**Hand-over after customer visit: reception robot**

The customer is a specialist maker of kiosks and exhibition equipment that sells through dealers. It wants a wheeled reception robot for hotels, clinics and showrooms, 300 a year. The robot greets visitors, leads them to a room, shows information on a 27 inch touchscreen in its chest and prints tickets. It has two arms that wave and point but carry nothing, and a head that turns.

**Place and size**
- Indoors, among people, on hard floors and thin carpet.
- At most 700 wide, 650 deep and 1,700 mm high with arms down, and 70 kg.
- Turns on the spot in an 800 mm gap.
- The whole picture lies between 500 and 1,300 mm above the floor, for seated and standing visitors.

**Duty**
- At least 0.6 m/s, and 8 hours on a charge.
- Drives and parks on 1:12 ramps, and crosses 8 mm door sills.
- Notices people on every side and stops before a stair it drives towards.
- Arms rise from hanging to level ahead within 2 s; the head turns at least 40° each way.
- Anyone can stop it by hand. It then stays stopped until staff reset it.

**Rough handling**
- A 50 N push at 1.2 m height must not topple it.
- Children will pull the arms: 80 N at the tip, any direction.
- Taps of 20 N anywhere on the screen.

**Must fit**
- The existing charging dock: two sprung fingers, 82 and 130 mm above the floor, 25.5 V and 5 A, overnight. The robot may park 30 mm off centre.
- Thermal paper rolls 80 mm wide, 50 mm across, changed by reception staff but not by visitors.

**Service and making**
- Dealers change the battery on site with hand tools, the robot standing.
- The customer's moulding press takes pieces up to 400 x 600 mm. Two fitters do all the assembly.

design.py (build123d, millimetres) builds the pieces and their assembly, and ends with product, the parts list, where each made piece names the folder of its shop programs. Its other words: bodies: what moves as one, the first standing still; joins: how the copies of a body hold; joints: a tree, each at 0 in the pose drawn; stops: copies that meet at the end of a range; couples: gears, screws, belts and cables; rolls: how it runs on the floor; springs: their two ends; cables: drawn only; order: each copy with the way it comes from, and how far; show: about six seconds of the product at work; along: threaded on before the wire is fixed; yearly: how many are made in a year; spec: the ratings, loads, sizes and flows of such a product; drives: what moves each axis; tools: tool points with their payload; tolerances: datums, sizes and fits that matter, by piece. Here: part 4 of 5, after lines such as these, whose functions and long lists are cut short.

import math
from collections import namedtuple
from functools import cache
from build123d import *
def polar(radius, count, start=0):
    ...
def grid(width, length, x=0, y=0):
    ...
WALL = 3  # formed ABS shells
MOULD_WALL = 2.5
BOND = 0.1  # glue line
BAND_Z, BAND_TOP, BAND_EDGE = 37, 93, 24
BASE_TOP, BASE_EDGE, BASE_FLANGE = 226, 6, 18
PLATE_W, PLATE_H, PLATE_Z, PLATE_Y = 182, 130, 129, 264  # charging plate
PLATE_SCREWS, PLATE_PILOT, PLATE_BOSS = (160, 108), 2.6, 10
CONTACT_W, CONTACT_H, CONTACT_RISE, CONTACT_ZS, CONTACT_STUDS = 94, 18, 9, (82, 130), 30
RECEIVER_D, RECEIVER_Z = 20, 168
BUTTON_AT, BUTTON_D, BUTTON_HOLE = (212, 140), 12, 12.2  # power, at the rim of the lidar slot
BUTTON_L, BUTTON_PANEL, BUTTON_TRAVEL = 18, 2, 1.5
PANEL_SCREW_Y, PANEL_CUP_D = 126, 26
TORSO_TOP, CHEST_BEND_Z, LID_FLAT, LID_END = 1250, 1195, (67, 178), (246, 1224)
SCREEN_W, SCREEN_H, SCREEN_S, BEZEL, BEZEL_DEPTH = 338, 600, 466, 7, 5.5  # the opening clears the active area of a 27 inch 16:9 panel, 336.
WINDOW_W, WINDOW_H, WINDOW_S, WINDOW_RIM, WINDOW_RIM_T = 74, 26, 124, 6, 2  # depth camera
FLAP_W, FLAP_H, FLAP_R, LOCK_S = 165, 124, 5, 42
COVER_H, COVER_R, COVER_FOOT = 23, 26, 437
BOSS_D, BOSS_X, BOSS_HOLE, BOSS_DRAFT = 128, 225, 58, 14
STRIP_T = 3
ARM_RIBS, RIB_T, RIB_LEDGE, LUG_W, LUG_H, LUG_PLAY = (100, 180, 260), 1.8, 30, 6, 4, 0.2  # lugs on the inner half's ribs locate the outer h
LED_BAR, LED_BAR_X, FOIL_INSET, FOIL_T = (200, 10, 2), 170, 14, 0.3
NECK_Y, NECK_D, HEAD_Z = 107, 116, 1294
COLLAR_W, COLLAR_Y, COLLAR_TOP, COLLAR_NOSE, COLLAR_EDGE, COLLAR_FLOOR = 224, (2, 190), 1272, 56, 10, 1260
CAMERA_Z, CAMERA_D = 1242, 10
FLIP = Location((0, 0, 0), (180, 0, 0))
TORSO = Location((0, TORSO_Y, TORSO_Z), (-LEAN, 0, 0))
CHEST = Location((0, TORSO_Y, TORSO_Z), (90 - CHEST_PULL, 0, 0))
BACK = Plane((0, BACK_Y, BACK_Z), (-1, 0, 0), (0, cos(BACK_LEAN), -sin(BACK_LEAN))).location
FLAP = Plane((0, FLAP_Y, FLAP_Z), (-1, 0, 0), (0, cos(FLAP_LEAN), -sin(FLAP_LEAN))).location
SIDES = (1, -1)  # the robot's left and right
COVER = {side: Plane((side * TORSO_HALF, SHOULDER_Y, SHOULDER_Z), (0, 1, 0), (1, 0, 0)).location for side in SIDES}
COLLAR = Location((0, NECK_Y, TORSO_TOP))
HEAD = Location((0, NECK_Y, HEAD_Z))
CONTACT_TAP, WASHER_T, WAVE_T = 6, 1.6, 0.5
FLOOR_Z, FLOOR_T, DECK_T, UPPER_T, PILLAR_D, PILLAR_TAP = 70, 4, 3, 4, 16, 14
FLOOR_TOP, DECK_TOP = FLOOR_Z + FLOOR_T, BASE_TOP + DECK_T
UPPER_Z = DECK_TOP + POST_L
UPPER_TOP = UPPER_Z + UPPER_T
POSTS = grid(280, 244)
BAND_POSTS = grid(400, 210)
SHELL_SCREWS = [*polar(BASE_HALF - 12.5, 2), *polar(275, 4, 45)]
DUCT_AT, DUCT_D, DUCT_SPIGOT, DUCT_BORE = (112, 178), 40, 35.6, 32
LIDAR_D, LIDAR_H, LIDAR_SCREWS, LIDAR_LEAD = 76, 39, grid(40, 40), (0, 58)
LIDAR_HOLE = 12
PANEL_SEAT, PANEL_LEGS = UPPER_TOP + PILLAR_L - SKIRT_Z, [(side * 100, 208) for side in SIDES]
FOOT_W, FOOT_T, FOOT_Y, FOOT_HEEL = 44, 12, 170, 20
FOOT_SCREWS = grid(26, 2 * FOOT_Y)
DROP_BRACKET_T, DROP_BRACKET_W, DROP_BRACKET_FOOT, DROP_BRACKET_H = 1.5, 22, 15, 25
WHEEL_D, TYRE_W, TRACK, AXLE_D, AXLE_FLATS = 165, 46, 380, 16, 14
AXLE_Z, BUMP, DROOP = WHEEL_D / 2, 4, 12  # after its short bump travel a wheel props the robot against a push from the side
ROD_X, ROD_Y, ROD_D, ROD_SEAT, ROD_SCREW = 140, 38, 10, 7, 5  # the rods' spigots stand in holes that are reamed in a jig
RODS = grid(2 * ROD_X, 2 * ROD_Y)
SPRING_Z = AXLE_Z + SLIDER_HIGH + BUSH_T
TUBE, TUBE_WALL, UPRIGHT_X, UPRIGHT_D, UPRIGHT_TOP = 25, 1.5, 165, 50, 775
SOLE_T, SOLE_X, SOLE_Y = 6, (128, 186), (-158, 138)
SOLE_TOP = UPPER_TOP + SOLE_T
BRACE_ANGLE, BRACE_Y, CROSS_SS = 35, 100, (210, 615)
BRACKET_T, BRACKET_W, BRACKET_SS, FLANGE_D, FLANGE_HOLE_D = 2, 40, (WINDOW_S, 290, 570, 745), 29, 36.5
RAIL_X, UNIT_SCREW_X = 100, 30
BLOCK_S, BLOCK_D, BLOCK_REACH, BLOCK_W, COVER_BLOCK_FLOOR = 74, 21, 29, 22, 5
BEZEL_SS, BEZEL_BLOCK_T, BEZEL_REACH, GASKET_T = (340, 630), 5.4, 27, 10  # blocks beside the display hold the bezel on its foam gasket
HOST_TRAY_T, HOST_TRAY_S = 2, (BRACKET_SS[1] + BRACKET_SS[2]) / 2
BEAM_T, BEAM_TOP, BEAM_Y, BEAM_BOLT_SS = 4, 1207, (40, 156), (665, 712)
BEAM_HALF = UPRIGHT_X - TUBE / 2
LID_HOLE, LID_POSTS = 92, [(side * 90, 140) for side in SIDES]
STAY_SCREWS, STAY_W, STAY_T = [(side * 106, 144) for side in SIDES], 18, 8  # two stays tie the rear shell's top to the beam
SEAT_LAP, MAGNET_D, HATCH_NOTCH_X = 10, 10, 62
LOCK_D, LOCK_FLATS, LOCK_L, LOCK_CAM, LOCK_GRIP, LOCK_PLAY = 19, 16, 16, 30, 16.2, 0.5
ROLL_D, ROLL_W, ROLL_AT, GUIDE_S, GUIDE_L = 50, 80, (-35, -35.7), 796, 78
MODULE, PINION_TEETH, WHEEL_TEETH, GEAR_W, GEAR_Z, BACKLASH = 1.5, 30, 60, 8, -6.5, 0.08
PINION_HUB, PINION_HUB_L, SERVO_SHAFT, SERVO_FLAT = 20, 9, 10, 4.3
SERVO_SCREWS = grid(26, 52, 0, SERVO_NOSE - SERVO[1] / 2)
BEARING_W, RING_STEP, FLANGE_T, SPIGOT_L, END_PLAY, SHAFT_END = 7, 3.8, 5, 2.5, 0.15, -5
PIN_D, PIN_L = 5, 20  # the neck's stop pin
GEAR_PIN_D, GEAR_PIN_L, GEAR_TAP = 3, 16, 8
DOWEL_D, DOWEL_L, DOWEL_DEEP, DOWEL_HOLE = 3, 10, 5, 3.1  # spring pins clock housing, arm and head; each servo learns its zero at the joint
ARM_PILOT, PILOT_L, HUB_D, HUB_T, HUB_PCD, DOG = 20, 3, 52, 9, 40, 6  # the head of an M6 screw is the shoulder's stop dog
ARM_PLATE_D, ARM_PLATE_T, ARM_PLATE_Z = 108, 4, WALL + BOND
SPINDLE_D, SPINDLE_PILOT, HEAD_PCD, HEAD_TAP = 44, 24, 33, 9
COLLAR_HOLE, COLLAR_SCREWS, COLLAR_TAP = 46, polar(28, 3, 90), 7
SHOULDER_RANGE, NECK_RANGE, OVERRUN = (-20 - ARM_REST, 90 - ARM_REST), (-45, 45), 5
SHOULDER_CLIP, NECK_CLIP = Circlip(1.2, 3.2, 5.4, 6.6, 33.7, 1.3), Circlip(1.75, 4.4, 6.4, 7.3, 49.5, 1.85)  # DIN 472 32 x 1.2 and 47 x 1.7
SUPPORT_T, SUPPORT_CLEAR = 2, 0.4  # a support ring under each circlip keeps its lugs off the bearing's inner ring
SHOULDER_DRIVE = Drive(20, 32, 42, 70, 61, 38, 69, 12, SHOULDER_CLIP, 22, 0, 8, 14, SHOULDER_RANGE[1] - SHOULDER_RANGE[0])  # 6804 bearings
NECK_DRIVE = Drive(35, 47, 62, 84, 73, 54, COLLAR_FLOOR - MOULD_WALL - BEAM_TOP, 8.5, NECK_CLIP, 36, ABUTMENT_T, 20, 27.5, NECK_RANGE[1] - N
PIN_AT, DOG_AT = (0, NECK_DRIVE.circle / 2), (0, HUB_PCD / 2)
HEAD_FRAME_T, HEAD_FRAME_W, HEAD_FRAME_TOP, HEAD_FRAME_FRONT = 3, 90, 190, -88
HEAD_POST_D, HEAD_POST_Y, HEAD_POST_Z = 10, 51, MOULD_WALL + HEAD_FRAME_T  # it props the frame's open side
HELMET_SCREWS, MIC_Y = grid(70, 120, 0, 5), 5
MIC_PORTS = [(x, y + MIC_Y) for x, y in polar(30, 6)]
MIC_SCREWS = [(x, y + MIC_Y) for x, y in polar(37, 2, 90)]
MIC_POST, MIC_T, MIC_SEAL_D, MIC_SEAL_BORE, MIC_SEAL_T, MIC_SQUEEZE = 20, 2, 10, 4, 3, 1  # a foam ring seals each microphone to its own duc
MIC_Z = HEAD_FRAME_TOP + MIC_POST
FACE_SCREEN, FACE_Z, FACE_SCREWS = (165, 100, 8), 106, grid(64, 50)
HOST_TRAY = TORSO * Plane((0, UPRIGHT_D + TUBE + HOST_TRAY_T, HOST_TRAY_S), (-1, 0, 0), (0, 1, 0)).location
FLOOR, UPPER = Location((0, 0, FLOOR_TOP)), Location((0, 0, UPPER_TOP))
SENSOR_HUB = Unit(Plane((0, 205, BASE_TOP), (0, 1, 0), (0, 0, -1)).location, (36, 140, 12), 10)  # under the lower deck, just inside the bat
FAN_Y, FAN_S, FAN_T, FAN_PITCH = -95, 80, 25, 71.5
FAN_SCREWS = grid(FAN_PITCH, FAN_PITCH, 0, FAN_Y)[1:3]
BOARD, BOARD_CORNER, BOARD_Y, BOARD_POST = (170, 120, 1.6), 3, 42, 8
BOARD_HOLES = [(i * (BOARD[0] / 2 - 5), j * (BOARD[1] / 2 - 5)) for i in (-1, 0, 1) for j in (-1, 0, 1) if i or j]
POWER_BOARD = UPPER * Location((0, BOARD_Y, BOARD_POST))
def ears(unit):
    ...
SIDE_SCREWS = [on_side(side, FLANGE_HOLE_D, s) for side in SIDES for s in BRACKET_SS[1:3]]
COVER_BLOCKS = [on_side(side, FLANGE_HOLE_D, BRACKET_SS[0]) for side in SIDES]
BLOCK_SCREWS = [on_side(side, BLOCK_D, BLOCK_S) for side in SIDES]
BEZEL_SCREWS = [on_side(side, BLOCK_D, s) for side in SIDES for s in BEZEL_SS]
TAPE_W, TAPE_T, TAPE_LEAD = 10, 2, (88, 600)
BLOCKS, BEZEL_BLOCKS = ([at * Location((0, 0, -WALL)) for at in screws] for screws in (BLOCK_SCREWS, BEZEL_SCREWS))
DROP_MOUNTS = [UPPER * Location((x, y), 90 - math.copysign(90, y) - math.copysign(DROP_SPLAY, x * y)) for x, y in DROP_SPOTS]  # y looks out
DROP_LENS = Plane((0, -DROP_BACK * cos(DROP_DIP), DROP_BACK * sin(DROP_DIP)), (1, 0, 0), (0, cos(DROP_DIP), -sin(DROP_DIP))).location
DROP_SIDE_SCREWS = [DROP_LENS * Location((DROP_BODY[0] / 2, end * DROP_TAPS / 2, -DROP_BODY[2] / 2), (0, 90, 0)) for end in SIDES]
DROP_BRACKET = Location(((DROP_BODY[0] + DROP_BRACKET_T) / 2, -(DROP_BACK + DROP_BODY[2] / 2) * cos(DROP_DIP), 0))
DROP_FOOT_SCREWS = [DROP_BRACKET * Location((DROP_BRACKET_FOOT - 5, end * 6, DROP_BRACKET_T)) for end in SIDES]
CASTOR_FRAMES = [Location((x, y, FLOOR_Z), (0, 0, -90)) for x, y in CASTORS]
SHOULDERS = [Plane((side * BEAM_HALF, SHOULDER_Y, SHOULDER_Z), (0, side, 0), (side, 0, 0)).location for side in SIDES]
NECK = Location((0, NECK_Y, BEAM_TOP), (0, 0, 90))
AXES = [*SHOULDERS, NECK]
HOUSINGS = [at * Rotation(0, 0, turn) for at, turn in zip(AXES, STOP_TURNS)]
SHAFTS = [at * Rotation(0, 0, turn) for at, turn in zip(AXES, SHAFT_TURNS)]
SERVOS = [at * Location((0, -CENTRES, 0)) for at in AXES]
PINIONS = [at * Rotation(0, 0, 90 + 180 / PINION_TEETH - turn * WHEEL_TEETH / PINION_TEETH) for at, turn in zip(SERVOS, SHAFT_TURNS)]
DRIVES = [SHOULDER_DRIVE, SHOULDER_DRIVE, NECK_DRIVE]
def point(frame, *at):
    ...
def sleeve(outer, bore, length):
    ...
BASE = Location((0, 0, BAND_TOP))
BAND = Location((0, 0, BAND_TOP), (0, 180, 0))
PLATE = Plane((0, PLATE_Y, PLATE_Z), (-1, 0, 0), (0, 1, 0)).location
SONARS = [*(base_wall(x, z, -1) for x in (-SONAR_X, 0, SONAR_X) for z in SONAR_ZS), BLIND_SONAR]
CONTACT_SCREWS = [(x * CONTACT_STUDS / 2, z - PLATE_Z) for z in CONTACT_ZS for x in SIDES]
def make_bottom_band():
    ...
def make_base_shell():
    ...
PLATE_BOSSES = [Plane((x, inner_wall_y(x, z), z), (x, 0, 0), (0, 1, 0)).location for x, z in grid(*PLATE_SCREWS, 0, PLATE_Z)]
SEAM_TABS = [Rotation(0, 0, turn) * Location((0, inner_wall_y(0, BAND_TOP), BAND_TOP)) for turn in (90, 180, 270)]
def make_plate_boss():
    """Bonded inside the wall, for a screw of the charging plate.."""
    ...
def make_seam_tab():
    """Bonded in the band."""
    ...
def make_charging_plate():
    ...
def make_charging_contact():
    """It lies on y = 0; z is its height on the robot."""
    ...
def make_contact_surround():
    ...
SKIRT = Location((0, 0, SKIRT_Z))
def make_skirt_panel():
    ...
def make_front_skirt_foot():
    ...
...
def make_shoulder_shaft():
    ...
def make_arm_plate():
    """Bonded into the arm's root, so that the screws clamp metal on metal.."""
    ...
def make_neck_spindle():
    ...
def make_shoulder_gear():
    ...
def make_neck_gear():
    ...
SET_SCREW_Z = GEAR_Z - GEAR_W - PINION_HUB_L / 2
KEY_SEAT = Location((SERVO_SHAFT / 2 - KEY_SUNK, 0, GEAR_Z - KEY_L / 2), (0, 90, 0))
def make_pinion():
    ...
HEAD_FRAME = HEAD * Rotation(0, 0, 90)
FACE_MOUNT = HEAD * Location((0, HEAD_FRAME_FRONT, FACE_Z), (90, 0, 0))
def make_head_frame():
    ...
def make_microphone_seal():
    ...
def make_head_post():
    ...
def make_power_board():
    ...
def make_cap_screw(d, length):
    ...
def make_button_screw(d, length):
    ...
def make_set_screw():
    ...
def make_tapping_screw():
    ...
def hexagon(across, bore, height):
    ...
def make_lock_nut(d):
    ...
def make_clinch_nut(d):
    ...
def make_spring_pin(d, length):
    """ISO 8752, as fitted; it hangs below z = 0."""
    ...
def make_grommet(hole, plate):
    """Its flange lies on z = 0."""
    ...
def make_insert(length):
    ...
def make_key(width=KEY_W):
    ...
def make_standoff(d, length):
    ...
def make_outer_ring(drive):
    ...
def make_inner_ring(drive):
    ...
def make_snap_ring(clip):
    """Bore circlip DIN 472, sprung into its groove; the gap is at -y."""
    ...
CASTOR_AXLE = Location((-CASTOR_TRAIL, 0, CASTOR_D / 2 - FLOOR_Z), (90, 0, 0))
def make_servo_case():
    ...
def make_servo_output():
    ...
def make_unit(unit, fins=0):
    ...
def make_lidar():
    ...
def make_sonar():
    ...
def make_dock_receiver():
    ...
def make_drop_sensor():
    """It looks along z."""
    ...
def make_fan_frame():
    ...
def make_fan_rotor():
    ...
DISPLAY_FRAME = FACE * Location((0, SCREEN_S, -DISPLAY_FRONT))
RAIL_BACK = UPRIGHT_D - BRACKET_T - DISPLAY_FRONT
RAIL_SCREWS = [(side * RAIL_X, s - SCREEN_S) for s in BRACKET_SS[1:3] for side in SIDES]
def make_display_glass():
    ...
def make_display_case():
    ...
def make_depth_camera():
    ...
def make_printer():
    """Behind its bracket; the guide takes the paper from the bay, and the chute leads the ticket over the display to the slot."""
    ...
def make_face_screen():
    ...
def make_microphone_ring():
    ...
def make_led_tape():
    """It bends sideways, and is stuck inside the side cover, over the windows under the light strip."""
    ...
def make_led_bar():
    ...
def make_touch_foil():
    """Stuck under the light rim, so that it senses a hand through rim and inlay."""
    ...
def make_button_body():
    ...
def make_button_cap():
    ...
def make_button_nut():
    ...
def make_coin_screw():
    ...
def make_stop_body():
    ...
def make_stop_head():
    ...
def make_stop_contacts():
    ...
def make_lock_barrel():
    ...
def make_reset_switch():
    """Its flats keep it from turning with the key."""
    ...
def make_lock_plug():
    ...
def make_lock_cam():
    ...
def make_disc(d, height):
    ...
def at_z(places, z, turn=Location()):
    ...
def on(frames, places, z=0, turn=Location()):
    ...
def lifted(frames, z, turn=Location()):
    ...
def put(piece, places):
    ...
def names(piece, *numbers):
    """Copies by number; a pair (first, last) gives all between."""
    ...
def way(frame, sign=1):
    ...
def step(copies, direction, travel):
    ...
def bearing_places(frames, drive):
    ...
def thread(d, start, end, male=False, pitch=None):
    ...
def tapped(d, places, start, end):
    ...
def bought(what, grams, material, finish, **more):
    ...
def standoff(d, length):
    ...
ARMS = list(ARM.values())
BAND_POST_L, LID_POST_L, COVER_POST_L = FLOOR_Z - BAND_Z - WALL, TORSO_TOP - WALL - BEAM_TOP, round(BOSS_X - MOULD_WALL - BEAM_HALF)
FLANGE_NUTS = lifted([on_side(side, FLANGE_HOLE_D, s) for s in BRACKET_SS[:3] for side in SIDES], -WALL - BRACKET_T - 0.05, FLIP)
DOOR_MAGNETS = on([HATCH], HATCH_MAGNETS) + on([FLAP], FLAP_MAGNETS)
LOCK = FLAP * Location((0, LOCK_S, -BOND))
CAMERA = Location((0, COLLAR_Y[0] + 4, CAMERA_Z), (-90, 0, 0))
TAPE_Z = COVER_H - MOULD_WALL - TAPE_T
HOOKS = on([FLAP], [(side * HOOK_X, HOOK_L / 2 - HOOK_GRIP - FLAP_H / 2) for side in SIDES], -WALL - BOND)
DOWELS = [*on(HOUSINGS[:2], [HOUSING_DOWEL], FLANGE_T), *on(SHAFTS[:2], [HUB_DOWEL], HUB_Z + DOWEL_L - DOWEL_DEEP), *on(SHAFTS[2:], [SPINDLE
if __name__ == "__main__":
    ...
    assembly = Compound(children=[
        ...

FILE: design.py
        SENSOR_HUB.at * make_unit(SENSOR_HUB),  # Sensor hub-1
        *put(make_button_screw(3, 5), ears(SENSOR_HUB)),  # Hub screw
        Location((*BUTTON_AT, DECK_TOP)) * make_button_body(),  # Push button body-1
        Location((*BUTTON_AT, DECK_TOP)) * make_button_cap(),  # Push button cap-1
        Location((*BUTTON_AT, BASE_TOP + BUTTON_PANEL)) * make_button_nut(),  # Push button nut-1
        BASE * make_base_shell(),  # Base shell-1
        *put(make_button_screw(3, 6), at_z(SHELL_SCREWS, BASE_TOP - WALL, FLIP)),  # Base shell screw
        *put(make_sonar(), SONARS),  # Ultrasonic sensor
        Location((0, 0, DECK_TOP)) * make_lidar(),  # Lidar-1
        *put(make_button_screw(3, 8), at_z(LIDAR_SCREWS, BASE_TOP, FLIP)),  # Lidar screw
        Location((*LIDAR_LEAD, DECK_TOP)) * make_grommet(LIDAR_HOLE, DECK_T),  # Lidar grommet-1
        *put(make_standoff(4, BAND_POST_L), at_z(BAND_POSTS, FLOOR_Z, FLIP)),  # Band standoff
        BAND * make_bottom_band(),  # Bottom band-1
        *put(make_seam_tab(), SEAM_TABS),  # Seam tab
        *put(make_plate_boss(), PLATE_BOSSES),  # Plate boss
        *put(make_button_screw(4, 8), at_z(BAND_POSTS, BAND_Z, FLIP)),  # Band screw
        PLATE * make_charging_plate(),  # Charging plate-1
        *put(make_charging_contact(), [Location((0, PLATE_Y, z)) for z in CONTACT_ZS]),  # Charging contact
        *put(make_contact_surround(), on([PLATE], [(0, z - PLATE_Z) for z in CONTACT_ZS])),  # Contact surround
        *put(sleeve(7, 3.2, WAVE_T), on([PLATE], CONTACT_SCREWS, -MOULD_WALL, FLIP)),  # Contact washer
        *put(make_button_screw(3, 8), on([PLATE], CONTACT_SCREWS, -MOULD_WALL - WAVE_T, FLIP)),  # Contact screw

        PLATE * Location((0, RECEIVER_Z - PLATE_Z)) * make_dock_receiver(),  # Dock receiver-1
        *put(make_tapping_screw(), on([PLATE], grid(*PLATE_SCREWS))),  # Plate screw
        *put(make_slot_post(), at_z(POSTS, DECK_TOP)),  # Slot post
        Location((*DUCT_AT, DECK_TOP)) * make_cable_duct(),  # Cable duct-1
        Location((0, 0, UPPER_Z)) * make_upper_deck(),  # Upper deck-1
        *put(make_sensor_bracket(), [mount * DROP_BRACKET for mount in DROP_MOUNTS]),  # Sensor bracket
        *put(make_drop_sensor(), [mount * DROP_LENS for mount in DROP_MOUNTS]),  # Drop sensor
        *put(make_button_screw(3, 6), [mount * at for mount in DROP_MOUNTS for at in lifted(DROP_SIDE_SCREWS, DROP_BRACKET_T) + DROP_FOOT_SCREWS]),  # Sensor screw
        UPPER * Location((0, FAN_Y)) * make_fan_frame(),  # Fan frame-1
        UPPER * Location((0, FAN_Y)) * make_fan_rotor(),  # Fan rotor-1
        *put(make_button_screw(3, 30), at_z(FAN_SCREWS, UPPER_TOP + FAN_T)),  # Fan screw
        *put(make_standoff(3, BOARD_POST), on([POWER_BOARD], BOARD_HOLES, -BOARD_POST)),  # Board standoff
        POWER_BOARD * make_power_board(),  # Power board-1
        *put(make_button_screw(3, 6), on([POWER_BOARD], BOARD_HOLES, BOARD[2])),  # Board screw
        *put(make_frame_sole(), [Location((0, 0, SOLE_TOP - SOLE_T / 2), (0, turn, 0)) for turn in (0, 180)]),  # Frame sole
        *put(make_frame_upright(), UPRIGHTS),  # Frame upright
        *put(make_bracket_sleeve(), [at * seat for at in UPRIGHTS for seat in SLEEVE_SEATS[5]]),  # Bracket sleeve
        *put(make_beam_sleeve(), [at * seat for at in UPRIGHTS for seat in SLEEVE_SEATS[6]]),  # Beam sleeve
        *put(make_frame_brace(), [Location((side * UPRIGHT_X, BRACE_Y, SOLE_TOP), (90 - BRACE_ANGLE, 0, 0)) for side in SIDES]),  # Frame brace
        *put(make_frame_cross_tube(), [TORSO * Location((0, UPRIGHT_MID, s), (0, 90, 0)) for s in CROSS_SS]),  # Frame cross tube
        *put(make_cap_screw(6, 65), at_z(POSTS, SOLE_TOP)),  # Frame bolt
        SKIRT * make_skirt(),  # Skirt-1
        SKIRT * make_front_skirt_foot(),  # Front skirt foot-1
        SKIRT * make_rear_skirt_foot(),  # Rear skirt foot-1
        *put(make_button_screw(3, 16), at_z(FOOT_SCREWS, UPPER_TOP + FOOT_T)),  # Skirt screw
        SKIRT * make_skirt_panel(),  # Skirt panel-1
        SKIRT * Location((0, PANEL_SCREW_Y, PANEL_SEAT + WALL)) * sleeve(12, 6.4, WASHER_T),  # Panel washer-1
        SKIRT * Location((0, PANEL_SCREW_Y, PANEL_SEAT + WALL + WASHER_T)) * make_coin_screw(),  # Panel screw-1
        *put(make_cross_bracket(), BRACKETS),  # Cross bracket
        *put(make_clinch_nut(5), on(BRACKETS, polar(UPRIGHT_X, 2), BRACKET_T)),  # Bracket nut
        *put(make_clinch_nut(4), FLANGE_NUTS),  # Flange nut
        *put(make_cap_screw(5, 30), on(BRACKETS[::3], polar(UPRIGHT_X, 2), -TUBE, FLIP)),  # Bracket bolt
        *put(make_cap_screw(5, 35), on(BRACKETS[1:3], polar(UPRIGHT_X, 2), -TUBE - HOST_TRAY_T, FLIP)),  # Tray bolt
        DISPLAY_FRAME * make_display_case(),  # Chest display-1
        DISPLAY_FRAME * make_display_glass(),  # Touch glass-1
        BRACKETS[0] * Location((0, 0, BRACKET_T)) * make_depth_camera(),  # Depth camera-1
        BRACKETS[3] * make_printer(),  # Printer-1
        *put(make_button_screw(4, 8), on(BRACKETS[1:3], polar(RAIL_X, 2), 0, FLIP) + on(BRACKETS[:1], polar(UNIT_SCREW_X, 2), 0, FLIP) + on(BRACKETS[3:], polar(UNIT_SCREW_X, 2), BRACKET_T)),  # Mount screw
        HOST_TRAY * make_host_tray(),  # Host tray-1
        *put(make_clinch_nut(3), on([HOST_TRAY], TRAY_SCREWS, -HOST_TRAY_T, FLIP)),  # Tray nut
        BEAM * make_shoulder_beam(),  # Shoulder beam-1
        *put(make_cap_screw(6, 40), BEAM_BOLTS),  # Beam bolt
        *put(make_lock_nut(6), lifted(BEAM_BOLTS, -TUBE - BEAM_T, FLIP)),  # Beam nut
        *put(make_shoulder_housing(), HOUSINGS[:2]),  # Shoulder housing
        *put(make_outer_ring(SHOULDER_DRIVE), bearing_places(SHOULDERS, SHOULDER_DRIVE)),  # Shoulder bearing outer
        *put(make_inner_ring(SHOULDER_DRIVE), bearing_places(SHOULDERS, SHOULDER_DRIVE)),  # Shoulder bearing inner
        *put(make_shoulder_spacer(), lifted(SHOULDERS, BEARING_W + 0.05)),  # Shoulder spacer
        *put(make_shoulder_inner_spacer(), lifted(SHOULDERS, BEARING_W)),  # Shoulder inner spacer
        *put(make_shoulder_support_ring(), lifted(SHOULDERS, groove_z(SHOULDER_DRIVE) - SUPPORT_T)),  # Shoulder support ring
        *put(make_snap_ring(SHOULDER_CLIP), lifted(SHOULDERS, groove_z(SHOULDER_DRIVE) + 0.05)),  # Shoulder snap ring
        *put(make_shoulder_shaft(), SHAFTS[:2]),  # Shoulder shaft
        *put(make_cap_screw(DOG, 8), on(SHAFTS[:2], [DOG_AT], HUB_Z - HUB_T, FLIP)),  # Stop dog
        *put(make_shoulder_gear(), SHAFTS[:2]),  # Shoulder gear
        *put(sleeve(SHOULDER_DRIVE.bore + 0.1, 6, HUB_Z + PILOT_L + GEAR_W - GEAR_Z), lifted(SHOULDERS, GEAR_Z - GEAR_W)),  # Cable liner
        HOUSINGS[2] * make_neck_housing(),  # Neck housing-1
        *put(make_outer_ring(NECK_DRIVE), bearing_places([NECK], NECK_DRIVE)),  # Neck bearing outer
        *put(make_inner_ring(NECK_DRIVE), bearing_places([NECK], NECK_DRIVE)),  # Neck bearing inner
        NECK * Location((0, 0, BEARING_W + 0.05)) * make_neck_spacer(),  # Neck spacer-1
        NECK * Location((0, 0, BEARING_W)) * make_neck_inner_spacer(),  # Neck inner spacer-1
        NECK * Location((0, 0, groove_z(NECK_DRIVE) - SUPPORT_T)) * make_neck_support_ring(),  # Neck support ring-1
        NECK * Location((0, 0, NECK_DRIVE.length - NECK_DRIVE.land)) * make_neck_abutment_ring(),  # Neck abutment ring-1
        NECK * Location((0, 0, groove_z(NECK_DRIVE) + 0.05)) * make_snap_ring(NECK_CLIP),  # Neck snap ring-1
        SHAFTS[2] * make_neck_spindle(),  # Neck spindle-1
        SHAFTS[2] * make_neck_gear(),  # Neck gear-1
        HOUSINGS[2] * Location((*PIN_AT, FLANGE_T)) * make_spring_pin(PIN_D, PIN_L),  # Stop pin-1
        *put(make_spring_pin(GEAR_PIN_D, GEAR_PIN_L), [at * Location((drive.gear_circle / 2, 0, GEAR_Z - GEAR_W)) * FLIP for at, drive in zip(SHAFTS, DRIVES)]),  # Gear pin
        *put(make_spring_pin(DOWEL_D, DOWEL_L), DOWELS),  # Clocking pin
        *put(make_cap_screw(4, 10), [s for at, drive in zip(HOUSINGS, DRIVES) for s in on([at], polar(drive.circle / 2, 4, 45), FLANGE_T)]),  # Housing screw
        *put(make_cap_screw(3, 16), [s for at, drive in zip(SHAFTS, DRIVES) for s in on([at], polar(drive.gear_circle / 2, 4, 45), GEAR_Z - GEAR_W, FLIP)]),  # Gear screw
        *put(make_servo_case(), SERVOS),  # Servo
        *put(make_servo_output(), PINIONS),  # Servo output
        *put(make_button_screw(3, 8), on(SERVOS, SERVO_SCREWS, -BEAM_T, FLIP)),  # Servo screw
        *put(make_key(), [at * KEY_SEAT for at in PINIONS]),  # Pinion key
        *put(make_pinion(), PINIONS),  # Pinion
        *put(make_set_screw(), on(PINIONS, [(-SERVO_FLAT - 6, 0)], SET_SCREW_Z, Rotation(0, -90, 0))),  # Pinion set screw
        *put(make_standoff(4, LID_POST_L), LID_STANDOFFS),  # Lid standoff
        *put(make_standoff(4, COVER_POST_L), COVER_STANDOFFS),  # Cover standoff
        BACK * make_rear_shell(),  # Rear shell-1
        *put(make_back_stay(), STAYS),  # Back stay
        *put(make_cap_screw(4, 12), lifted(STAYS, STAY_T)),  # Stay screw
        HATCH * Location((0, 0, -WALL - BOND)) * make_hatch_seat(),  # Hatch seat-1
        HATCH * Location((0, 0, -BOND)) * make_service_hatch(),  # Service hatch-1
        FLAP * Location((0, 0, -WALL - BOND)) * make_flap_seat(),  # Flap seat-1
        FLAP * Location((0, FLAP_H / 2 + 1.5, -2 * (WALL + BOND))) * make_lock_keeper(),  # Lock keeper-1
        FLAP * Location((0, 0, -BOND)) * make_paper_flap(),  # Paper flap-1
        *put(make_flap_hook(), HOOKS),  # Flap hook
        FLAP * make_paper_bay(),  # Paper bay-1
        FLAP * Location((-ROLL_W / 2, *ROLL_AT), (0, 90, 0)) * sleeve(ROLL_D, 12, ROLL_W),  # Paper roll-1
        *put(make_disc(MAGNET_D, WALL), lifted(DOOR_MAGNETS, -2 * WALL - BOND)),  # Door magnet
        *put(make_disc(MAGNET_D + 5, WALL), lifted(DOOR_MAGNETS, -3 * WALL - BOND)),  # Seat magnet
        LOCK * make_lock_barrel(),  # Cam lock barrel-1
        LOCK * make_lock_plug(),  # Cam lock plug-1
        LOCK * make_lock_cam(),  # Cam lock cam-1
        LOCK * Location((0, 0, -WALL - 3)) * hexagon(22, LOCK_D, 3),  # Cam lock nut-1
        *put(make_stop_body(), STOPS),  # Emergency stop body
        *put(make_stop_head(), STOPS),  # Emergency stop button
        *put(sleeve(29, 22, 6), lifted([STOP, FRONT_STOP], -WALL - 6.05)),  # Emergency stop nut
        *put(make_stop_contacts(), STOPS),  # Emergency stop contacts
        RESET * Location((0, 0, 0.05)) * make_reset_switch(),  # Reset key switch-1
        RESET * Location((0, 0, -WALL - 3.05)) * hexagon(22, LOCK_D, 3),  # Reset key nut-1
        CHEST * make_front_shell(),  # Front shell-1
        FACE * Location((0, WINDOW_S, -WALL - 2)) * make_sensor_window(),  # Sensor window-1
        FACE * Location((0, WINDOW_S, BOND)) * make_window_rim(),  # Window rim-1
        FACE * Location((0, SCREEN_S, -WALL - BOND - GASKET_T)) * make_screen_gasket(),  # Screen gasket-1
        *put(make_shell_block(), BLOCKS),  # Shell block
        *put(make_bezel_block(), BEZEL_BLOCKS),  # Bezel block
        *put(make_insert(6), BLOCKS),  # Block insert
        *put(make_insert(5), BEZEL_BLOCKS),  # Bezel insert
        *put(make_button_screw(4, 8), BEZEL_SCREWS),  # Bezel screw
        *put(make_button_screw(4, 8), SIDE_SCREWS + BLOCK_SCREWS + at_z(LID_POSTS, TORSO_TOP)),  # Shell screw
        COVER[1] * make_left_side_cover(),  # Left side cover-1
        COVER[-1] * make_right_side_cover(),  # Right side cover-1
        *put(make_cover_block(), COVER_BLOCKS),  # Cover block
        *put(make_cap_screw(4, 12), lifted(COVER_BLOCKS, COVER_BLOCK_FLOOR)),  # Cover foot screw
        *put(make_button_screw(4, 8), lifted(COVER_STANDOFFS, BOSS_X - BEAM_HALF)),  # Cover screw
        *put(make_light_strip(), [COVER[1] * Location((0, 0, COVER_H)), COVER[-1] * Location((0, 0, -COVER_H - STRIP_T))]),  # Light strip
        *put(make_led_tape(), [COVER[1] * Location((0, 0, TAPE_Z)), COVER[-1] * Location((0, 0, -TAPE_Z - TAPE_T))]),  # LED tape
        *put(make_felt_ring(), lifted(SHOULDERS, BOSS_X - BEAM_HALF)),  # Felt ring
        *put(make_arm_inner(), ARMS),  # Arm inner
        *put(make_arm_outer(), lifted(ARMS, BOND)),  # Arm outer
        *put(make_light_rim(), lifted(ARMS, BOND)),  # Light rim
        *put(make_outer_inlay(), lifted(ARMS, BOND)),  # Outer inlay
        *put(make_inner_inlay(), ARMS),  # Inner inlay
        *put(make_arm_plate(), lifted(ARMS, ARM_PLATE_Z)),  # Arm plate
        *put(make_led_bar(), on(ARMS, [(LED_BAR_X, 0)], RIB_LEDGE)),  # Arm LED bar
        *put(make_touch_foil(), lifted(ARMS, BOND)),  # Touch foil
        *put(make_cap_screw(4, 12), on(ARMS, polar(HUB_PCD / 2, 4, 45), ARM_PLATE_Z + ARM_PLATE_T)),  # Arm screw
        COLLAR * make_collar(),  # Collar-1
        CAMERA * make_disc(CAMERA_D - 2 * BOND, 22),  # Collar camera-1
        *put(make_button_screw(3, 8), on([COLLAR], COLLAR_SCREWS, COLLAR_FLOOR - TORSO_TOP)),  # Collar screw
        Location((0, NECK_Y, COLLAR_FLOOR)) * make_neck_sleeve(),  # Neck sleeve-1
        HEAD * make_head_bowl(),  # Head bowl-1
        HEAD * make_visor(),  # Visor-1
        HEAD * make_rear_band(),  # Rear band-1
        HEAD * make_left_ear(),  # Left ear-1
        HEAD * make_right_ear(),  # Right ear-1
        HEAD_FRAME * make_head_frame(),  # Head frame-1
        *put(make_clinch_nut(4), on([HEAD], HELMET_SCREWS, HEAD_FRAME_TOP - HEAD_FRAME_T, FLIP)),  # Helmet nut
        HEAD * Location((0, HEAD_POST_Y, HEAD_POST_Z)) * make_head_post(),  # Head post-1
        *put(make_button_screw(4, 10), on([HEAD], [(0, HEAD_POST_Y)], HEAD_FRAME_TOP) + on([HEAD], [(0, HEAD_POST_Y)], MOULD_WALL, FLIP)),  # Post screw
        *put(make_cap_screw(4, 12), on([HEAD], polar(HEAD_PCD / 2, 4, 45), MOULD_WALL + HEAD_FRAME_T)),  # Head screw
        FACE_MOUNT * make_face_screen(),  # Face screen-1
        *put(make_button_screw(3, 8), on([FACE_MOUNT], FACE_SCREWS, -HEAD_FRAME_T, FLIP)),  # Face screw
        *put(make_standoff(3, MIC_POST), on([HEAD], MIC_SCREWS, HEAD_FRAME_TOP)),  # Microphone standoff
        HEAD * Location((0, 0, MIC_Z)) * make_microphone_ring(),  # Microphone ring-1
        *put(make_microphone_seal(), on([HEAD], MIC_PORTS, MIC_Z + MIC_T)),  # Microphone seal
        *put(make_button_screw(3, 6), on([HEAD], MIC_SCREWS, MIC_Z + MIC_T)),  # Microphone screw
        HEAD * make_helmet(),  # Helmet-1
        *put(make_button_screw(4, 8), on([HEAD], HELMET_SCREWS, HEAD_FRAME_TOP + MOULD_WALL)),  # Helmet screw
        HEAD * make_crown(),  # Crown-1
    ])

WHITE, YELLOW, LIT, BLACK = "white paint", "#e6b81e paint", "#ffee1a plastic", "black paint"
STEEL, ALUMINIUM, SHEET_ALUMINIUM, GEAR_ALLOY, TURNING_STEEL = "mild steel S235", "aluminium 6061-T6", "aluminium 5052-H32", "aluminium 7075-T6", "free-cutting steel 11SMnPb30"
MADE = {
    "Floor plate": (STEEL, "zinc steel"), "Lower deck": (STEEL, BLACK), "Upper deck": (SHEET_ALUMINIUM, BLACK), "Pillar": (TURNING_STEEL, "zinc steel"), "Slot post": (TURNING_STEEL, "zinc steel"),
    "Guide rod": ("hardened shaft steel", "steel"), "Cable duct": ("acetal (POM)", "black plastic"), "Wheel slider": (ALUMINIUM, "aluminium"), "Axle clamp": (STEEL, "zinc steel"),
    "Suspension spring": ("spring steel", "blackened steel"), "Battery stop": ("steel DC01", "zinc steel"), "Battery strap": ("steel DC01", "zinc steel"), "Battery pad": ("felt", "grey felt"),
    "Base shell": ("ABS", WHITE), "Bottom band": ("ABS", YELLOW), "Charging plate": ("PC-ABS V0", "white plastic"), "Charging contact": ("brass C360", "nickel"), "Power board": ("FR4", "green"),
    "Frame sole": (STEEL, BLACK), "Frame upright": (STEEL, BLACK), "Frame brace": (STEEL, BLACK), "Frame cross tube": (STEEL, BLACK),
    "Bracket sleeve": (TURNING_STEEL, "zinc steel"), "Beam sleeve": (TURNING_STEEL, "zinc steel"),
    "Skirt": ("ABS", WHITE), "Front skirt foot": ("ABS", "grey plastic"), "Rear skirt foot": ("ABS", "grey plastic"), "Skirt panel": ("ABS", WHITE),
    "Cross bracket": ("steel DC01", "zinc steel"), "Host tray": (SHEET_ALUMINIUM, "aluminium"), "Shoulder beam": (STEEL, "zinc steel"),
    "Shoulder housing": (ALUMINIUM, "aluminium"), "Shoulder spacer": (ALUMINIUM, "aluminium"), "Shoulder shaft": ("steel C45", "blackened steel"), "Shoulder gear": (GEAR_ALLOY, "dark grey aluminium"),
    "Neck housing": (ALUMINIUM, "aluminium"), "Neck spacer": (ALUMINIUM, "aluminium"), "Neck spindle": (ALUMINIUM, "aluminium"), "Neck gear": (GEAR_ALLOY, "dark grey aluminium"), "Pinion": ("steel C45", "blackened steel"),
    "Rear shell": ("ABS", WHITE), "Hatch seat": ("ABS", "grey plastic"), "Service hatch": ("ABS", WHITE), "Flap seat": ("ABS", "grey plastic"), "Paper flap": ("ABS", WHITE),
    "Front shell": ("ABS", WHITE), "Sensor window": ("acrylic", "black plastic"), "Shell block": ("ABS", "grey plastic"), "Left side cover": ("ABS", YELLOW), "Right side cover": ("ABS", YELLOW),
    "Cover block": ("ABS", "grey plastic"), "Light strip": ("acrylic", LIT), "Felt ring": ("felt", "grey felt"),
    "Arm inner": ("ABS", WHITE), "Arm outer": ("ABS", WHITE), "Light rim": ("PC", LIT), "Outer inlay": ("ABS", YELLOW), "Inner inlay": ("ABS", YELLOW), "Arm plate": (SHEET_ALUMINIUM, "aluminium"),
    "Collar": ("ABS", YELLOW), "Neck sleeve": ("resin", YELLOW), "Head bowl": ("ABS", WHITE), "Visor": ("PC", "black plastic"), "Rear band": ("PC", "black plastic"),
    "Left ear": ("resin", YELLOW), "Right ear": ("resin", YELLOW), "Head frame": (SHEET_ALUMINIUM, "aluminium"), "Helmet": ("ABS", WHITE), "Crown": ("ABS", YELLOW),
    "Head post": (ALUMINIUM, "aluminium"), "Plate boss": ("ABS", "grey plastic"), "Seam tab": ("ABS", "grey plastic"), "Lock keeper": ("ABS", "grey plastic"),
    "Stop tube": ("acetal (POM)", "white plastic"), "Sensor bracket": ("steel DC01", "zinc steel"), "Contact surround": ("ABS", "black plastic"), "Window rim": ("resin", WHITE),
    "Screen gasket": ("foam", "black foam"), "Bezel block": ("ABS", "grey plastic"), "Flap hook": ("ABS", "grey plastic"), "Paper bay": ("resin", "grey plastic"),
    "Shoulder inner spacer": (ALUMINIUM, "aluminium"), "Neck inner spacer": (ALUMINIUM, "aluminium"), "Microphone seal": ("foam", "black foam"), "Back stay": ("ABS", "grey plastic"),
    "Shoulder support ring": (ALUMINIUM, "aluminium"), "Neck support ring": (ALUMINIUM, "aluminium"), "Neck abutment ring": (ALUMINIUM, "aluminium")}
STANDARD = {  # screws that go into metal are set with thread locker
    "ISO7380 M3x6": ("Sensor screw", "Unit screw", "Base shell screw", "Board screw", "Microphone screw"), "ISO7380 M3x8": ("Lidar screw", "Contact screw", "Servo screw", "Collar screw", "Face screw"),
    "ISO7380 M3x5": ("Hub screw",), "ISO7380 M3x16": ("Skirt screw",), "ISO7380 M3x30": ("Fan screw",), "ISO7380 M4x6": ("Strap screw",),
    "ISO7380 M4x8": ("Band screw", "Mount screw", "Shell screw", "Bezel screw", "Cover screw", "Helmet screw"), "ISO7380 M4x10": ("Post screw",), "ISO7380 M5x12": ("Rod screw",), "ISO7380 M6x12": ("Pillar screw",),
    "ISO4762 M3x16": ("Gear screw",), "ISO4762 M4x10": ("Housing screw",), "ISO4762 M4x12": ("Arm screw", "Cover foot screw", "Head screw", "Stay screw"), "ISO4762 M5x16": ("Clamp screw",),
    "ISO4762 M5x30": ("Bracket bolt",), "ISO4762 M5x35": ("Tray bolt",), "ISO4762 M6x8": ("Stop dog",), "ISO4762 M6x40": ("Beam bolt",), "ISO4762 M6x65": ("Frame bolt",),
    "ISO7040 M5": ("Castor nut",), "ISO7040 M6": ("Beam nut",), "CLINCH M3": ("Tray nut",), "CLINCH M4": ("Flange nut", "Helmet nut"), "CLINCH M5": ("Bracket nut",), "STUD M5x16": ("Castor stud",),
    "ISO7089 M6": ("Panel washer",), "DIN137 M3": ("Contact washer",), "ISO4026 M4x6": ("Pinion set screw",), "TAPPING 3.5x22": ("Plate screw",), "INSERT M4x6": ("Block insert",), "INSERT M4x5": ("Bezel insert",),
    "MAGNET 10x3": ("Door magnet",), "MAGNET 15x3": ("Seat magnet",), "BEARING 6804": ("Shoulder bearing outer", "Shoulder bearing inner")}
CASTOR, PUSH_BUTTON = "swivel castor, top plate 60 x 60, 50 x 20 polyurethane, 40 kg", "panel push button 12 mm, momentary, raised, 2 A"
HUB_MOTOR = "6.5 inch brushless hub motor 24 V 150 W, 5 N m rated, 12 N m peak, spring-applied brake 3 N m, Hall sensors and 1024-line encoder"
BUS_SERVO, FAN = "bus servo 24 V, steel gears 300:1, 2.1 N m rated, 6 N m peak, 30 rpm, overload clutch, 12-bit magnetic encoder on its keyed 10 mm shaft", "axial fan 80 x 80 x 25, 12 V 2 W"
TOUCH_DISPLAY, E_STOP = "27 inch open-frame touch display, 1920 x 1080, 12 V 30 W", "emergency stop button 22 mm, 38 mm head, twist release, 2 NC"
RESET_SWITCH = "key switch 19 x 16, spring return, key out at rest only, 1 NO, 2 keys"
CAM_LOCK, NECK_BEARING = "cam lock 19 x 16, cam 30, 2 keys, keyed alike", "ball bearing 6807-2RS, 35 x 47 x 7"
BOUGHT = {
    "Castor plate": bought(CASTOR, 86, "zinc steel", "zinc steel"), "Castor fork": bought(CASTOR, 93, "zinc steel", "zinc steel"), "Castor wheel": bought(CASTOR, 33, "polyurethane", "black rubber"),
    "Hub motor stator": bought(HUB_MOTOR, 1650, "steel", "steel"), "Hub motor rotor": bought(HUB_MOTOR, 1000, "aluminium", BLACK), "Tyre": bought(HUB_MOTOR, 400, "rubber", "black rubber"),
    "Slider bush": bought("flanged sintered bush 10 x 16 x 10, flange 22 x 3", 12, "sintered bronze SINT-A50, oil-soaked", "bronze"),
    "Droop buffer": bought("rubber buffer ring 22 x 9.7 x 3", 1, "rubber", "black rubber"), "Bump buffer": bought("rubber buffer ring 14 x 9.7 x 3", 0.3, "rubber", "black rubber"),
    "Lidar grommet": bought("rubber grommet, hole 12, plate 3", 1, "rubber", "black rubber"),
    "Cable liner": bought("silicone sleeving 8 x 6", 3, "silicone rubber", "grey rubber"),
    "Drop sensor": bought("time-of-flight range sensor, 0.2 to 8 m, 100 Hz, 5 V", 6, "abs", "black plastic",
                          threads=[thread(3, at.position, point(at, 0, 0, -6)) for at in (DROP_LENS.inverse() * screw for screw in DROP_SIDE_SCREWS)]),
    "Ultrasonic sensor": bought("ultrasonic sensor head 14 mm, 40 kHz", 6, "abs", "dark grey plastic"), "Sensor hub": bought("USB sensor hub, 10 ports on 9 sockets, with RS-485, 5 V", 60, "abs", "black plastic"),
    "Push button body": bought(PUSH_BUTTON, 5, "stainless steel 304", "stainless steel", threads=[thread(BUTTON_D, (0, 0, 0), (0, 0, -12), True, 0.75)]),
    "Push button cap": bought(PUSH_BUTTON, 0.8, "stainless steel 304", "stainless steel"),
    "Push button nut": bought(PUSH_BUTTON, 1.1, "nickel brass", "nickel", threads=[thread(BUTTON_D, (0, 0, -BUTTON_PANEL), (0, 0, -BUTTON_PANEL - 3), False, 0.75)]),
    "Thumb screw": bought("knurled thumb screw M4 x 8, with collar, head 16 x 9.5", 8.4, "stainless steel 303", "steel", threads=[thread(4, (0, 0, 0), (0, 0, -8), True)]),
    "Panel screw": bought("coin-slot screw M6 x 12, head 16 x 4.5", 9, "stainless steel 303", "steel", threads=[thread(6, (0, 0, 0), (0, 0, -12), True)]),

    "Dock receiver": bought("infrared docking receiver 5 V", 8, "pc", "black plastic"),
    "Battery": bought("LiFePO4 battery 22.4 V 30 Ah, 7S, with protection board, gauge on RS-485, thermistor and 30 A fuse", 6500, "cells in a pvc sleeve", "blue plastic"),
    "Wheel driver": bought("two-channel brushless servo driver 24 V, 2 x 15 A, CAN, with brake outputs", 420, "aluminium", BLACK),
    "Navigation computer": bought("navigation computer with inertial sensor, CAN, serial and analogue ports, 12 V 10 W", 450, "aluminium", "aluminium"),
    "Converter": bought("DC-DC converter 24 V to 12 V, 10 A", 260, "aluminium", "aluminium"), "Main switch": bought("battery main switch 48 V 50 A", 90, "pa6", "red plastic"),
    "Fuse block": bought("blade fuse block, 6 ways, 32 V, with fuses of 1, 2, 2, 2, 3 and 4 A", 110, "pa6", "black plastic"),
    "Speaker": bought("boxed loudspeaker 4 ohm 10 W", 140, "abs", "black plastic"), "Host computer": bought("Android host computer with Wi-Fi and 4G antennas, 12 V 10 W", 420, "abs", "dark grey plastic"),
    "Amplifier": bought("stereo amplifier module 12 V, 2 x 10 W", 70, "abs", "black plastic"), "Servo controller": bought("RS-485 servo, LED and touch controller 24 V 6 A, each output fused", 90, "abs", "black plastic"),
    "Lidar": bought("360 degree lidar scanner, 25 m, 5 V 2 W", 190, "pc", "black plastic", threads=tapped(3, LIDAR_SCREWS, 0, 7)),
    "Fan frame": bought(FAN, 44, "pbt", "black plastic"), "Fan rotor": bought(FAN, 30, "pbt", "black plastic"),
    "Microphone standoff": standoff(3, MIC_POST), "Band standoff": standoff(4, BAND_POST_L), "Board standoff": standoff(3, BOARD_POST), "Lid standoff": standoff(4, LID_POST_L), "Cover standoff": standoff(4, COVER_POST_L),
    "Chest display": bought(TOUCH_DISPLAY, 4550, "steel", BLACK, threads=tapped(4, RAIL_SCREWS, -RAIL_BACK, 8 - RAIL_BACK)), "Touch glass": bought(TOUCH_DISPLAY, 1450, "glass", "#171a3a plastic"),
    "Depth camera": bought("USB depth camera 5 V 2 W", 110, "aluminium", BLACK, threads=tapped(4, polar(UNIT_SCREW_X, 2), 0, 8)),
    "Printer": bought("80 mm thermal kiosk printer 12 V, self-feeding, with paper guide", 620, "abs", "black plastic", threads=tapped(4, polar(UNIT_SCREW_X, 2), 0, -8)),
    "Paper roll": bought("thermal paper roll 80 x 50", 140, "paper", "white paper", prop=True),
    "Neck bearing outer": bought(NECK_BEARING, 19, "bearing steel", "steel"), "Neck bearing inner": bought(NECK_BEARING, 10, "bearing steel", "steel"),
    "Shoulder snap ring": bought("bore circlip DIN 472 32 x 1.2, groove 33.7 x 1.3", 2.3, "spring steel", "blackened steel", flexible=True),
    "Neck snap ring": bought("bore circlip DIN 472 47 x 1.75, groove 49.5 x 1.85", 6.5, "spring steel", "blackened steel", flexible=True),
    "Stop pin": bought("slotted spring pin ISO 8752 5 x 20, heavy duty, 17.54 kN", 2, "spring steel", "blackened steel"),
    "Gear pin": bought("slotted spring pin ISO 8752 3 x 16, heavy duty, 6.32 kN", 0.6, "spring steel", "blackened steel", flexible=True),
    "Clocking pin": bought("slotted spring pin ISO 8752 3 x 10, heavy duty, 6.32 kN", 0.4, "spring steel", "blackened steel", flexible=True),
    "Pinion key": bought("parallel key DIN6885 A 3 x 3 x 16, steel C45", 1.08, "steel C45", "steel"),
    "Servo": bought(BUS_SERVO, 180, "aluminium", BLACK, threads=tapped(3, SERVO_SCREWS, 0, 8)), "Servo output": bought(BUS_SERVO, 18, "steel", "steel"),
    "Cam lock barrel": bought(CAM_LOCK, 18, "zinc die-cast", "chrome", threads=[thread(LOCK_D, (0, 0, 0), (0, 0, -LOCK_L), True, 1)]), "Cam lock plug": bought(CAM_LOCK, 15, "zinc die-cast", "chrome"),
    "Cam lock cam": bought(CAM_LOCK, 8, "zinc steel", "zinc steel"), "Cam lock nut": bought(CAM_LOCK, 3, "zinc steel", "zinc steel", threads=[thread(LOCK_D, (0, 0, 0), (0, 0, 3), False, 1)]),
    "Reset key switch": bought(RESET_SWITCH, 45, "zinc die-cast", "chrome", threads=[thread(LOCK_D, (0, 0, 0), (0, 0, -20), True, 1)]),
    "Reset key nut": bought(RESET_SWITCH, 3, "zinc steel", "zinc steel", threads=[thread(LOCK_D, (0, 0, 0), (0, 0, 3), False, 1)]),
    "Emergency stop body": bought(E_STOP, 14, "pa6", "chrome", threads=[thread(22, (0, 0, -0.5), (0, 0, -13), True, 1.5)]), "Emergency stop button": bought(E_STOP, 14, "pa6", "red plastic"),
    "Emergency stop nut": bought(E_STOP, 4, "pa6", "grey plastic", threads=[thread(22, (0, 0, 0), (0, 0, 6), False, 1.5)]), "Emergency stop contacts": bought(E_STOP, 28, "pa6", "grey plastic"),
    "LED tape": bought("side-bending LED tape 10 x 560, 24 V 3 W", 14, "polyimide", "white plastic"), "Arm LED bar": bought("LED bar 200 x 10, with touch input, 24 V 1 W", 8, "FR4", "white plastic"),
    "Touch foil": bought("self-adhesive capacitive touch electrode, clear foil", 5, "PET", "clear", flexible=True),
    "Collar camera": bought("HD USB camera, 10 mm barrel, 5 V", 8, "aluminium", BLACK), "Microphone ring": bought("six-microphone ring array, USB 5 V", 35, "FR4", "green"),
    "Face screen": bought("7 inch LCD, 1024 x 600, 5 V 3 W", 210, "glass", "black plastic", threads=tapped(3, FACE_SCREWS, 0, 6))}

ABOVE, BELOW, FRONT, REAR = (0, 0, 1), (0, 0, -1), way(FACE), way(FACE, -1)
HANDS = ("left", "right")
LIMBS = ("left arm", "right arm", "head")
JOINTS = ("left shoulder", "right shoulder", "neck")


def joint_parts(k):
    """The copies of a shoulder (0, 1) or of the neck (2)."""
    kind, n = ("Shoulder", k + 1) if k < 2 else ("Neck", 1)
    return (f"{kind} housing-{n}", names(f"{kind} bearing outer", 2 * n - 1, 2 * n), names(f"{kind} bearing inner", 2 * n - 1, 2 * n), [f"{kind} spacer-{n}", f"{kind} inner spacer-{n}"],
            f"{kind} support ring-{n}", ["Neck abutment ring-1"] * (k == 2), f"{kind} snap ring-{n}", f"Shoulder shaft-{n}" if k < 2 else "Neck spindle-1", f"{kind} gear-{n}")


def four(piece, k):
    return names(piece, (4 * k + 1, 4 * k + 4))


def pair(piece, k, first=0):
    return names(piece, first + 2 * k + 1, first + 2 * k + 2)


bodies, joints, joins, couples, drives, stops, springs = {"base": []}, [], [], [], [], [], []
wheel_steps, joint_steps, side_steps, arm_steps = [], [], [], []

for k, (hand, side) in enumerate(zip(HANDS, SIDES)):
    n, out = k + 1, (side, 0, 0)
    bushes = pair("Slider bush", k) + pair("Slider bush", k, 4)
    motor = [f"Hub motor stator-{n}", f"Hub motor rotor-{n}", f"Tyre-{n}"]
    bodies[f"{hand} slider"] = [f"Wheel slider-{n}", f"Axle clamp-{n}", motor[0], *bushes, *four("Clamp screw", k)]
    bodies[f"{hand} wheel"] = motor[1:]
    # The springs press the wheel on the floor, which sets the slider's place
    joints += [{"name": f"{hand} suspension", "type": "slide", "on": "base", "moves": f"{hand} slider", "at": [side * ROD_X, 0, AXLE_Z], "axis": [0, 0, 1], "range": [-DROOP, BUMP], "holds_by": "load"},
               {"name": f"{hand} wheel", "type": "hinge", "on": f"{hand} slider", "moves": f"{hand} wheel", "at": [side * TRACK / 2, 0, AXLE_Z], "axis": [1, 0, 0]}]
    drives.append({"joint": f"{hand} wheel", "by": motor[:2], "rated": 5, "peak": 12, "speed": 486, "brake": True})
    stops += [{"joint": f"{hand} suspension", "at": BUMP, "between": [bushes[0], f"Bump buffer-{2 * k + 1}"]}, {"joint": f"{hand} suspension", "at": -DROOP, "between": [bushes[2], f"Droop buffer-{2 * k + 1}"]}]
    springs += [{"copy": copy, "from": ["base", [x, y, BASE_TOP]], "to": [f"{hand} slider", [x, y, SPRING_Z]]} for copy, (x, y) in zip(pair("Suspension spring", k), RODS[2 * k:])]
    joins += [[bush, f"Wheel slider-{n}", "press"] for bush in bushes]
    joins += [[buffer, rod, "press"] for piece in ("Droop buffer", "Bump buffer") for buffer, rod in zip(pair(piece, k), pair("Guide rod", k))]
    wheel_steps += [{"group": f"{hand} wheel unit", "steps": [{"put": [f"Wheel slider-{n}"]}, step(bushes[:2], ABOVE, 15), step(bushes[2:], BELOW, 15), step(motor, BELOW, 30), step(f"Axle clamp-{n}", BELOW, 20),
                                                              step(four("Clamp screw", k), BELOW, 25)]}, step(f"@{hand} wheel unit", ABOVE, 240)]
    joins += [[f"Frame upright-{n}", other, "weld"] for other in (f"Frame sole-{n}", f"Frame brace-{n}", *names("Frame cross tube", 1, 2))] + [[f"Frame brace-{n}", f"Frame sole-{n}", "weld"]]
    cover = f"{hand.capitalize()} side cover-1"
    joins += [[f"Cover block-{n}", cover, "glue"], [f"Felt ring-{n}", cover, "glue"], [f"Shell block-{n}", "Front shell-1", "glue"]]
    joins += [[f"Light strip-{n}", cover, "glue"], [f"LED tape-{n}", cover, "glue"]]  # both lie on peelable tape
    joins += [[block, "Front shell-1", "glue"] for block in pair("Bezel block", k)]
    joins += [[f"Block insert-{n}", f"Shell block-{n}", "press"], *([*copies, "press"] for copies in zip(pair("Bezel insert", k), pair("Bezel block", k)))]  # melted in with a hot tip
    side_steps += [step([*pair("Shell screw", k), f"Shell screw-{5 + k}", *pair("Bezel screw", k)], way(BLOCKS[k]), 15),
                   {"group": f"{hand} cover", "steps": [{"put": [cover]}, step([f"Cover block-{n}", f"LED tape-{n}"], (-side, 0, 0), 30)]}, step(f"@{hand} cover", out, 60),
                   step(f"Cover foot screw-{n}", way(BLOCKS[k]), 35), step(pair("Cover screw", k), out, 15), step([f"Light strip-{n}", f"Felt ring-{n}"], out, 15)]
    arm = [f"{piece}-{n}" for piece in ("Arm inner", "Arm outer", "Inner inlay", "Arm LED bar", "Light rim", "Outer inlay", "Arm plate", "Touch foil")]
    bodies[f"{hand} arm"] = [*arm, *four("Arm screw", k), f"Stop dog-{n}", f"Cable liner-{n}", f"Clocking pin-{n + 2}"]
    joins += [[arm[a], arm[b], "glue"] for a, b in ((1, 0), (2, 0), (6, 0), (3, 0), (7, 4))]
    joins += [[arm[4], arm[1], "glue"], [arm[5], arm[4], "glue"]]  # peelable tape, to reach the arm's screws
    arm_steps += [{"group": f"{hand} arm", "steps": [{"put": [arm[0]]}, step(arm[6], out, 60), step(arm[3], out, 60), step(arm[1], out, 40), step(arm[2], (-side, 0, 0), 30)]}, step(f"@{hand} arm", out, 30),
                  step(four("Arm screw", k), out, 90), {"group": f"{hand} light rim", "steps": [{"put": [arm[4]]}, step(arm[7], (-side, 0, 0), 30)]},
                  step(f"@{hand} light rim", out, 30), step(arm[5], out, 30)]

bodies["head"] = ["Head bowl-1", "Visor-1", "Rear band-1", "Left ear-1", "Right ear-1", "Head frame-1", "Face screen-1", "Microphone ring-1", "Helmet-1", "Crown-1", "Head post-1",
                  *four("Head screw", 0), *four("Face screw", 0), *four("Helmet screw", 0), *four("Helmet nut", 0), *names("Microphone screw", 1, 2), *names("Post screw", 1, 2),
                  *names("Microphone standoff", 1, 2), *names("Microphone seal", (1, 6)), "Clocking pin-5"]

for k, (name, limb) in enumerate(zip(JOINTS, LIMBS)):
    housing, outers, inners, spacers, support, abutments, ring, shaft, gear = joint_parts(k)
    n, out, inward, axis = k + 1, way(AXES[k]), way(AXES[k], -1), [-1, 0, 0] if k < 2 else [0, 0, 1]
    bodies[limb] += [shaft, gear, *inners, spacers[1], *abutments, *four("Gear screw", k), f"Gear pin-{n}"]
    bodies[f"{name} pinion"] = [f"Servo output-{n}", f"Pinion-{n}", f"Pinion key-{n}", f"Pinion set screw-{n}"]
    joints += [{"name": name, "type": "hinge", "on": "base", "moves": limb, "at": list(point(AXES[k], 0, 0, 25)), "axis": axis, "range": list(SHOULDER_RANGE if k < 2 else NECK_RANGE)},
               {"name": f"{name} servo", "type": "hinge", "on": "base", "moves": f"{name} pinion", "at": list(SERVOS[k].position), "axis": axis}]
    couples.append({"follows": f"{name} servo", "drive": name, "ratio": -WHEEL_TEETH / PINION_TEETH, "between": [f"Pinion-{n}", gear]})
    drives.append({"joint": name, "by": [f"Servo-{n}", f"Servo output-{n}"], "rated": 4, "peak": 11, "speed": 60, "brake": False})
    joins += [[copy, shaft, "press"] for copy in (*inners, f"Clocking pin-{n + 2}")] + [[f"Gear pin-{n}", copy, "press"] for copy in (gear, shaft)] + [[f"Pinion key-{n}", f"Servo output-{n}", "press"]]
    pin = f"Clocking pin-{n}" if k < 2 else "Stop pin-1"
    joins.append([pin, housing, "press"])
    # On the bench the shaft is pressed in against a tube that backs the lower inner ring
    joint_steps += [{"group": f"{name} shaft", "steps": [{"put": [shaft]}, step(f"Clocking pin-{n + 2}", out, 15), *[step(f"Stop dog-{n}", inward, 90)] * (k < 2)]},
                    {"group": f"{name} unit", "steps": [{"put": [housing]}, step(pin, out, 90), step([outers[0], inners[0]], out, 80), *(step(spacer, out, 80) for spacer in spacers),
                                                        step([outers[1], inners[1]], out, 25), *(step(copy, out, 18) for copy in (support, *abutments, ring)), step(f"@{name} shaft", out, 85)]},
                    step(f"@{name} unit", out, 20), step(four("Housing screw", k), out, 90)]
    joint_steps += [step(gear, inward, 15), step(f"Gear pin-{n}", inward, 20), step(four("Gear screw", k), inward, 22), step([f"Servo-{n}", f"Servo output-{n}"], out, 30), step(four("Servo screw", k), inward, 20),
                    step(f"Pinion key-{n}", Plane(PINIONS[k]).x_dir, 5), step(f"Pinion-{n}", inward, 22), step(f"Pinion set screw-{n}", -Plane(PINIONS[k]).x_dir, 12)]

for k, at in enumerate(CASTOR_FRAMES):
    n = k + 1
    bodies[f"castor fork {n}"], bodies[f"castor wheel {n}"] = [f"Castor fork-{n}"], [f"Castor wheel-{n}"]
    joints += [{"name": f"castor swivel {n}", "type": "hinge", "on": "base", "moves": f"castor fork {n}", "at": list(at.position), "axis": [0, 0, 1]},
               {"name": f"castor wheel {n}", "type": "hinge", "on": f"castor fork {n}", "moves": f"castor wheel {n}", "at": list((at * CASTOR_AXLE).position), "axis": [1, 0, 0]}]

bodies["power button"] = ["Push button cap-1"]
joints.append({"name": "power button", "type": "slide", "on": "base", "moves": "power button", "at": [*BUTTON_AT, DECK_TOP + BUTTON_TRAVEL], "axis": [0, 0, -1], "range": [0, BUTTON_TRAVEL]})

joins += [[sensor, "Base shell-1", "glue"] for sensor in names("Ultrasonic sensor", (1, 7))] + [["Dock receiver-1", "Charging plate-1", "glue"], ["Collar camera-1", "Collar-1", "glue"]]
for nut, count, sheet, each in (("Bracket nut", 8, "Cross bracket", 2), ("Flange nut", 6, "Cross bracket", 2), ("Tray nut", 6, "Host tray", 6),
                                ("Helmet nut", 4, "Head frame", 4), ("Castor stud", 16, "Floor plate", 16)):
    joins += [[f"{nut}-{k + 1}", f"{sheet}-{k // each + 1}", "press"] for k in range(count)]
joins += [[f"Cable liner-{n}", f"Shoulder shaft-{n}", "press"] for n in (1, 2)]
joins += [["Lidar grommet-1", "Lower deck-1", "press"], ["Paper roll-1", "Paper bay-1", "rests"]]
joins += [[f"{piece}-{k + 1}", f"{other}-1", "glue"] for piece, count, other in (("Contact surround", 2, "Charging plate"), ("Flap hook", 2, "Paper flap"), ("Microphone seal", 6, "Microphone ring")) for k in range(count)]
joins += [[stay, "Rear shell-1", "glue"] for stay in pair("Back stay", 0)]
joins += [[a + "-1", b + "-1", "glue"] for a, b in (("Front skirt foot", "Skirt"), ("Rear skirt foot", "Skirt"), ("Hatch seat", "Rear shell"), ("Flap seat", "Rear shell"), ("Lock keeper", "Flap seat"),
                                                    ("Paper bay", "Flap seat"), ("Window rim", "Front shell"), ("Screen gasket", "Front shell"),
                                                    ("Sensor window", "Front shell"), ("Visor", "Head bowl"), ("Rear band", "Head bowl"), ("Left ear", "Head bowl"), ("Right ear", "Head bowl"))]
joins += [["Crown-1", "Helmet-1", "glue"], ["Neck sleeve-1", "Collar-1", "glue"]]  # the crown lies on peelable tape, over the helmet's screws
joins += [[f"Battery pad-{k + 1}", f"Battery strap-{k // 3 + 1}" if k < 6 else f"Battery stop-{k - 5}", "glue"] for k in range(8)]
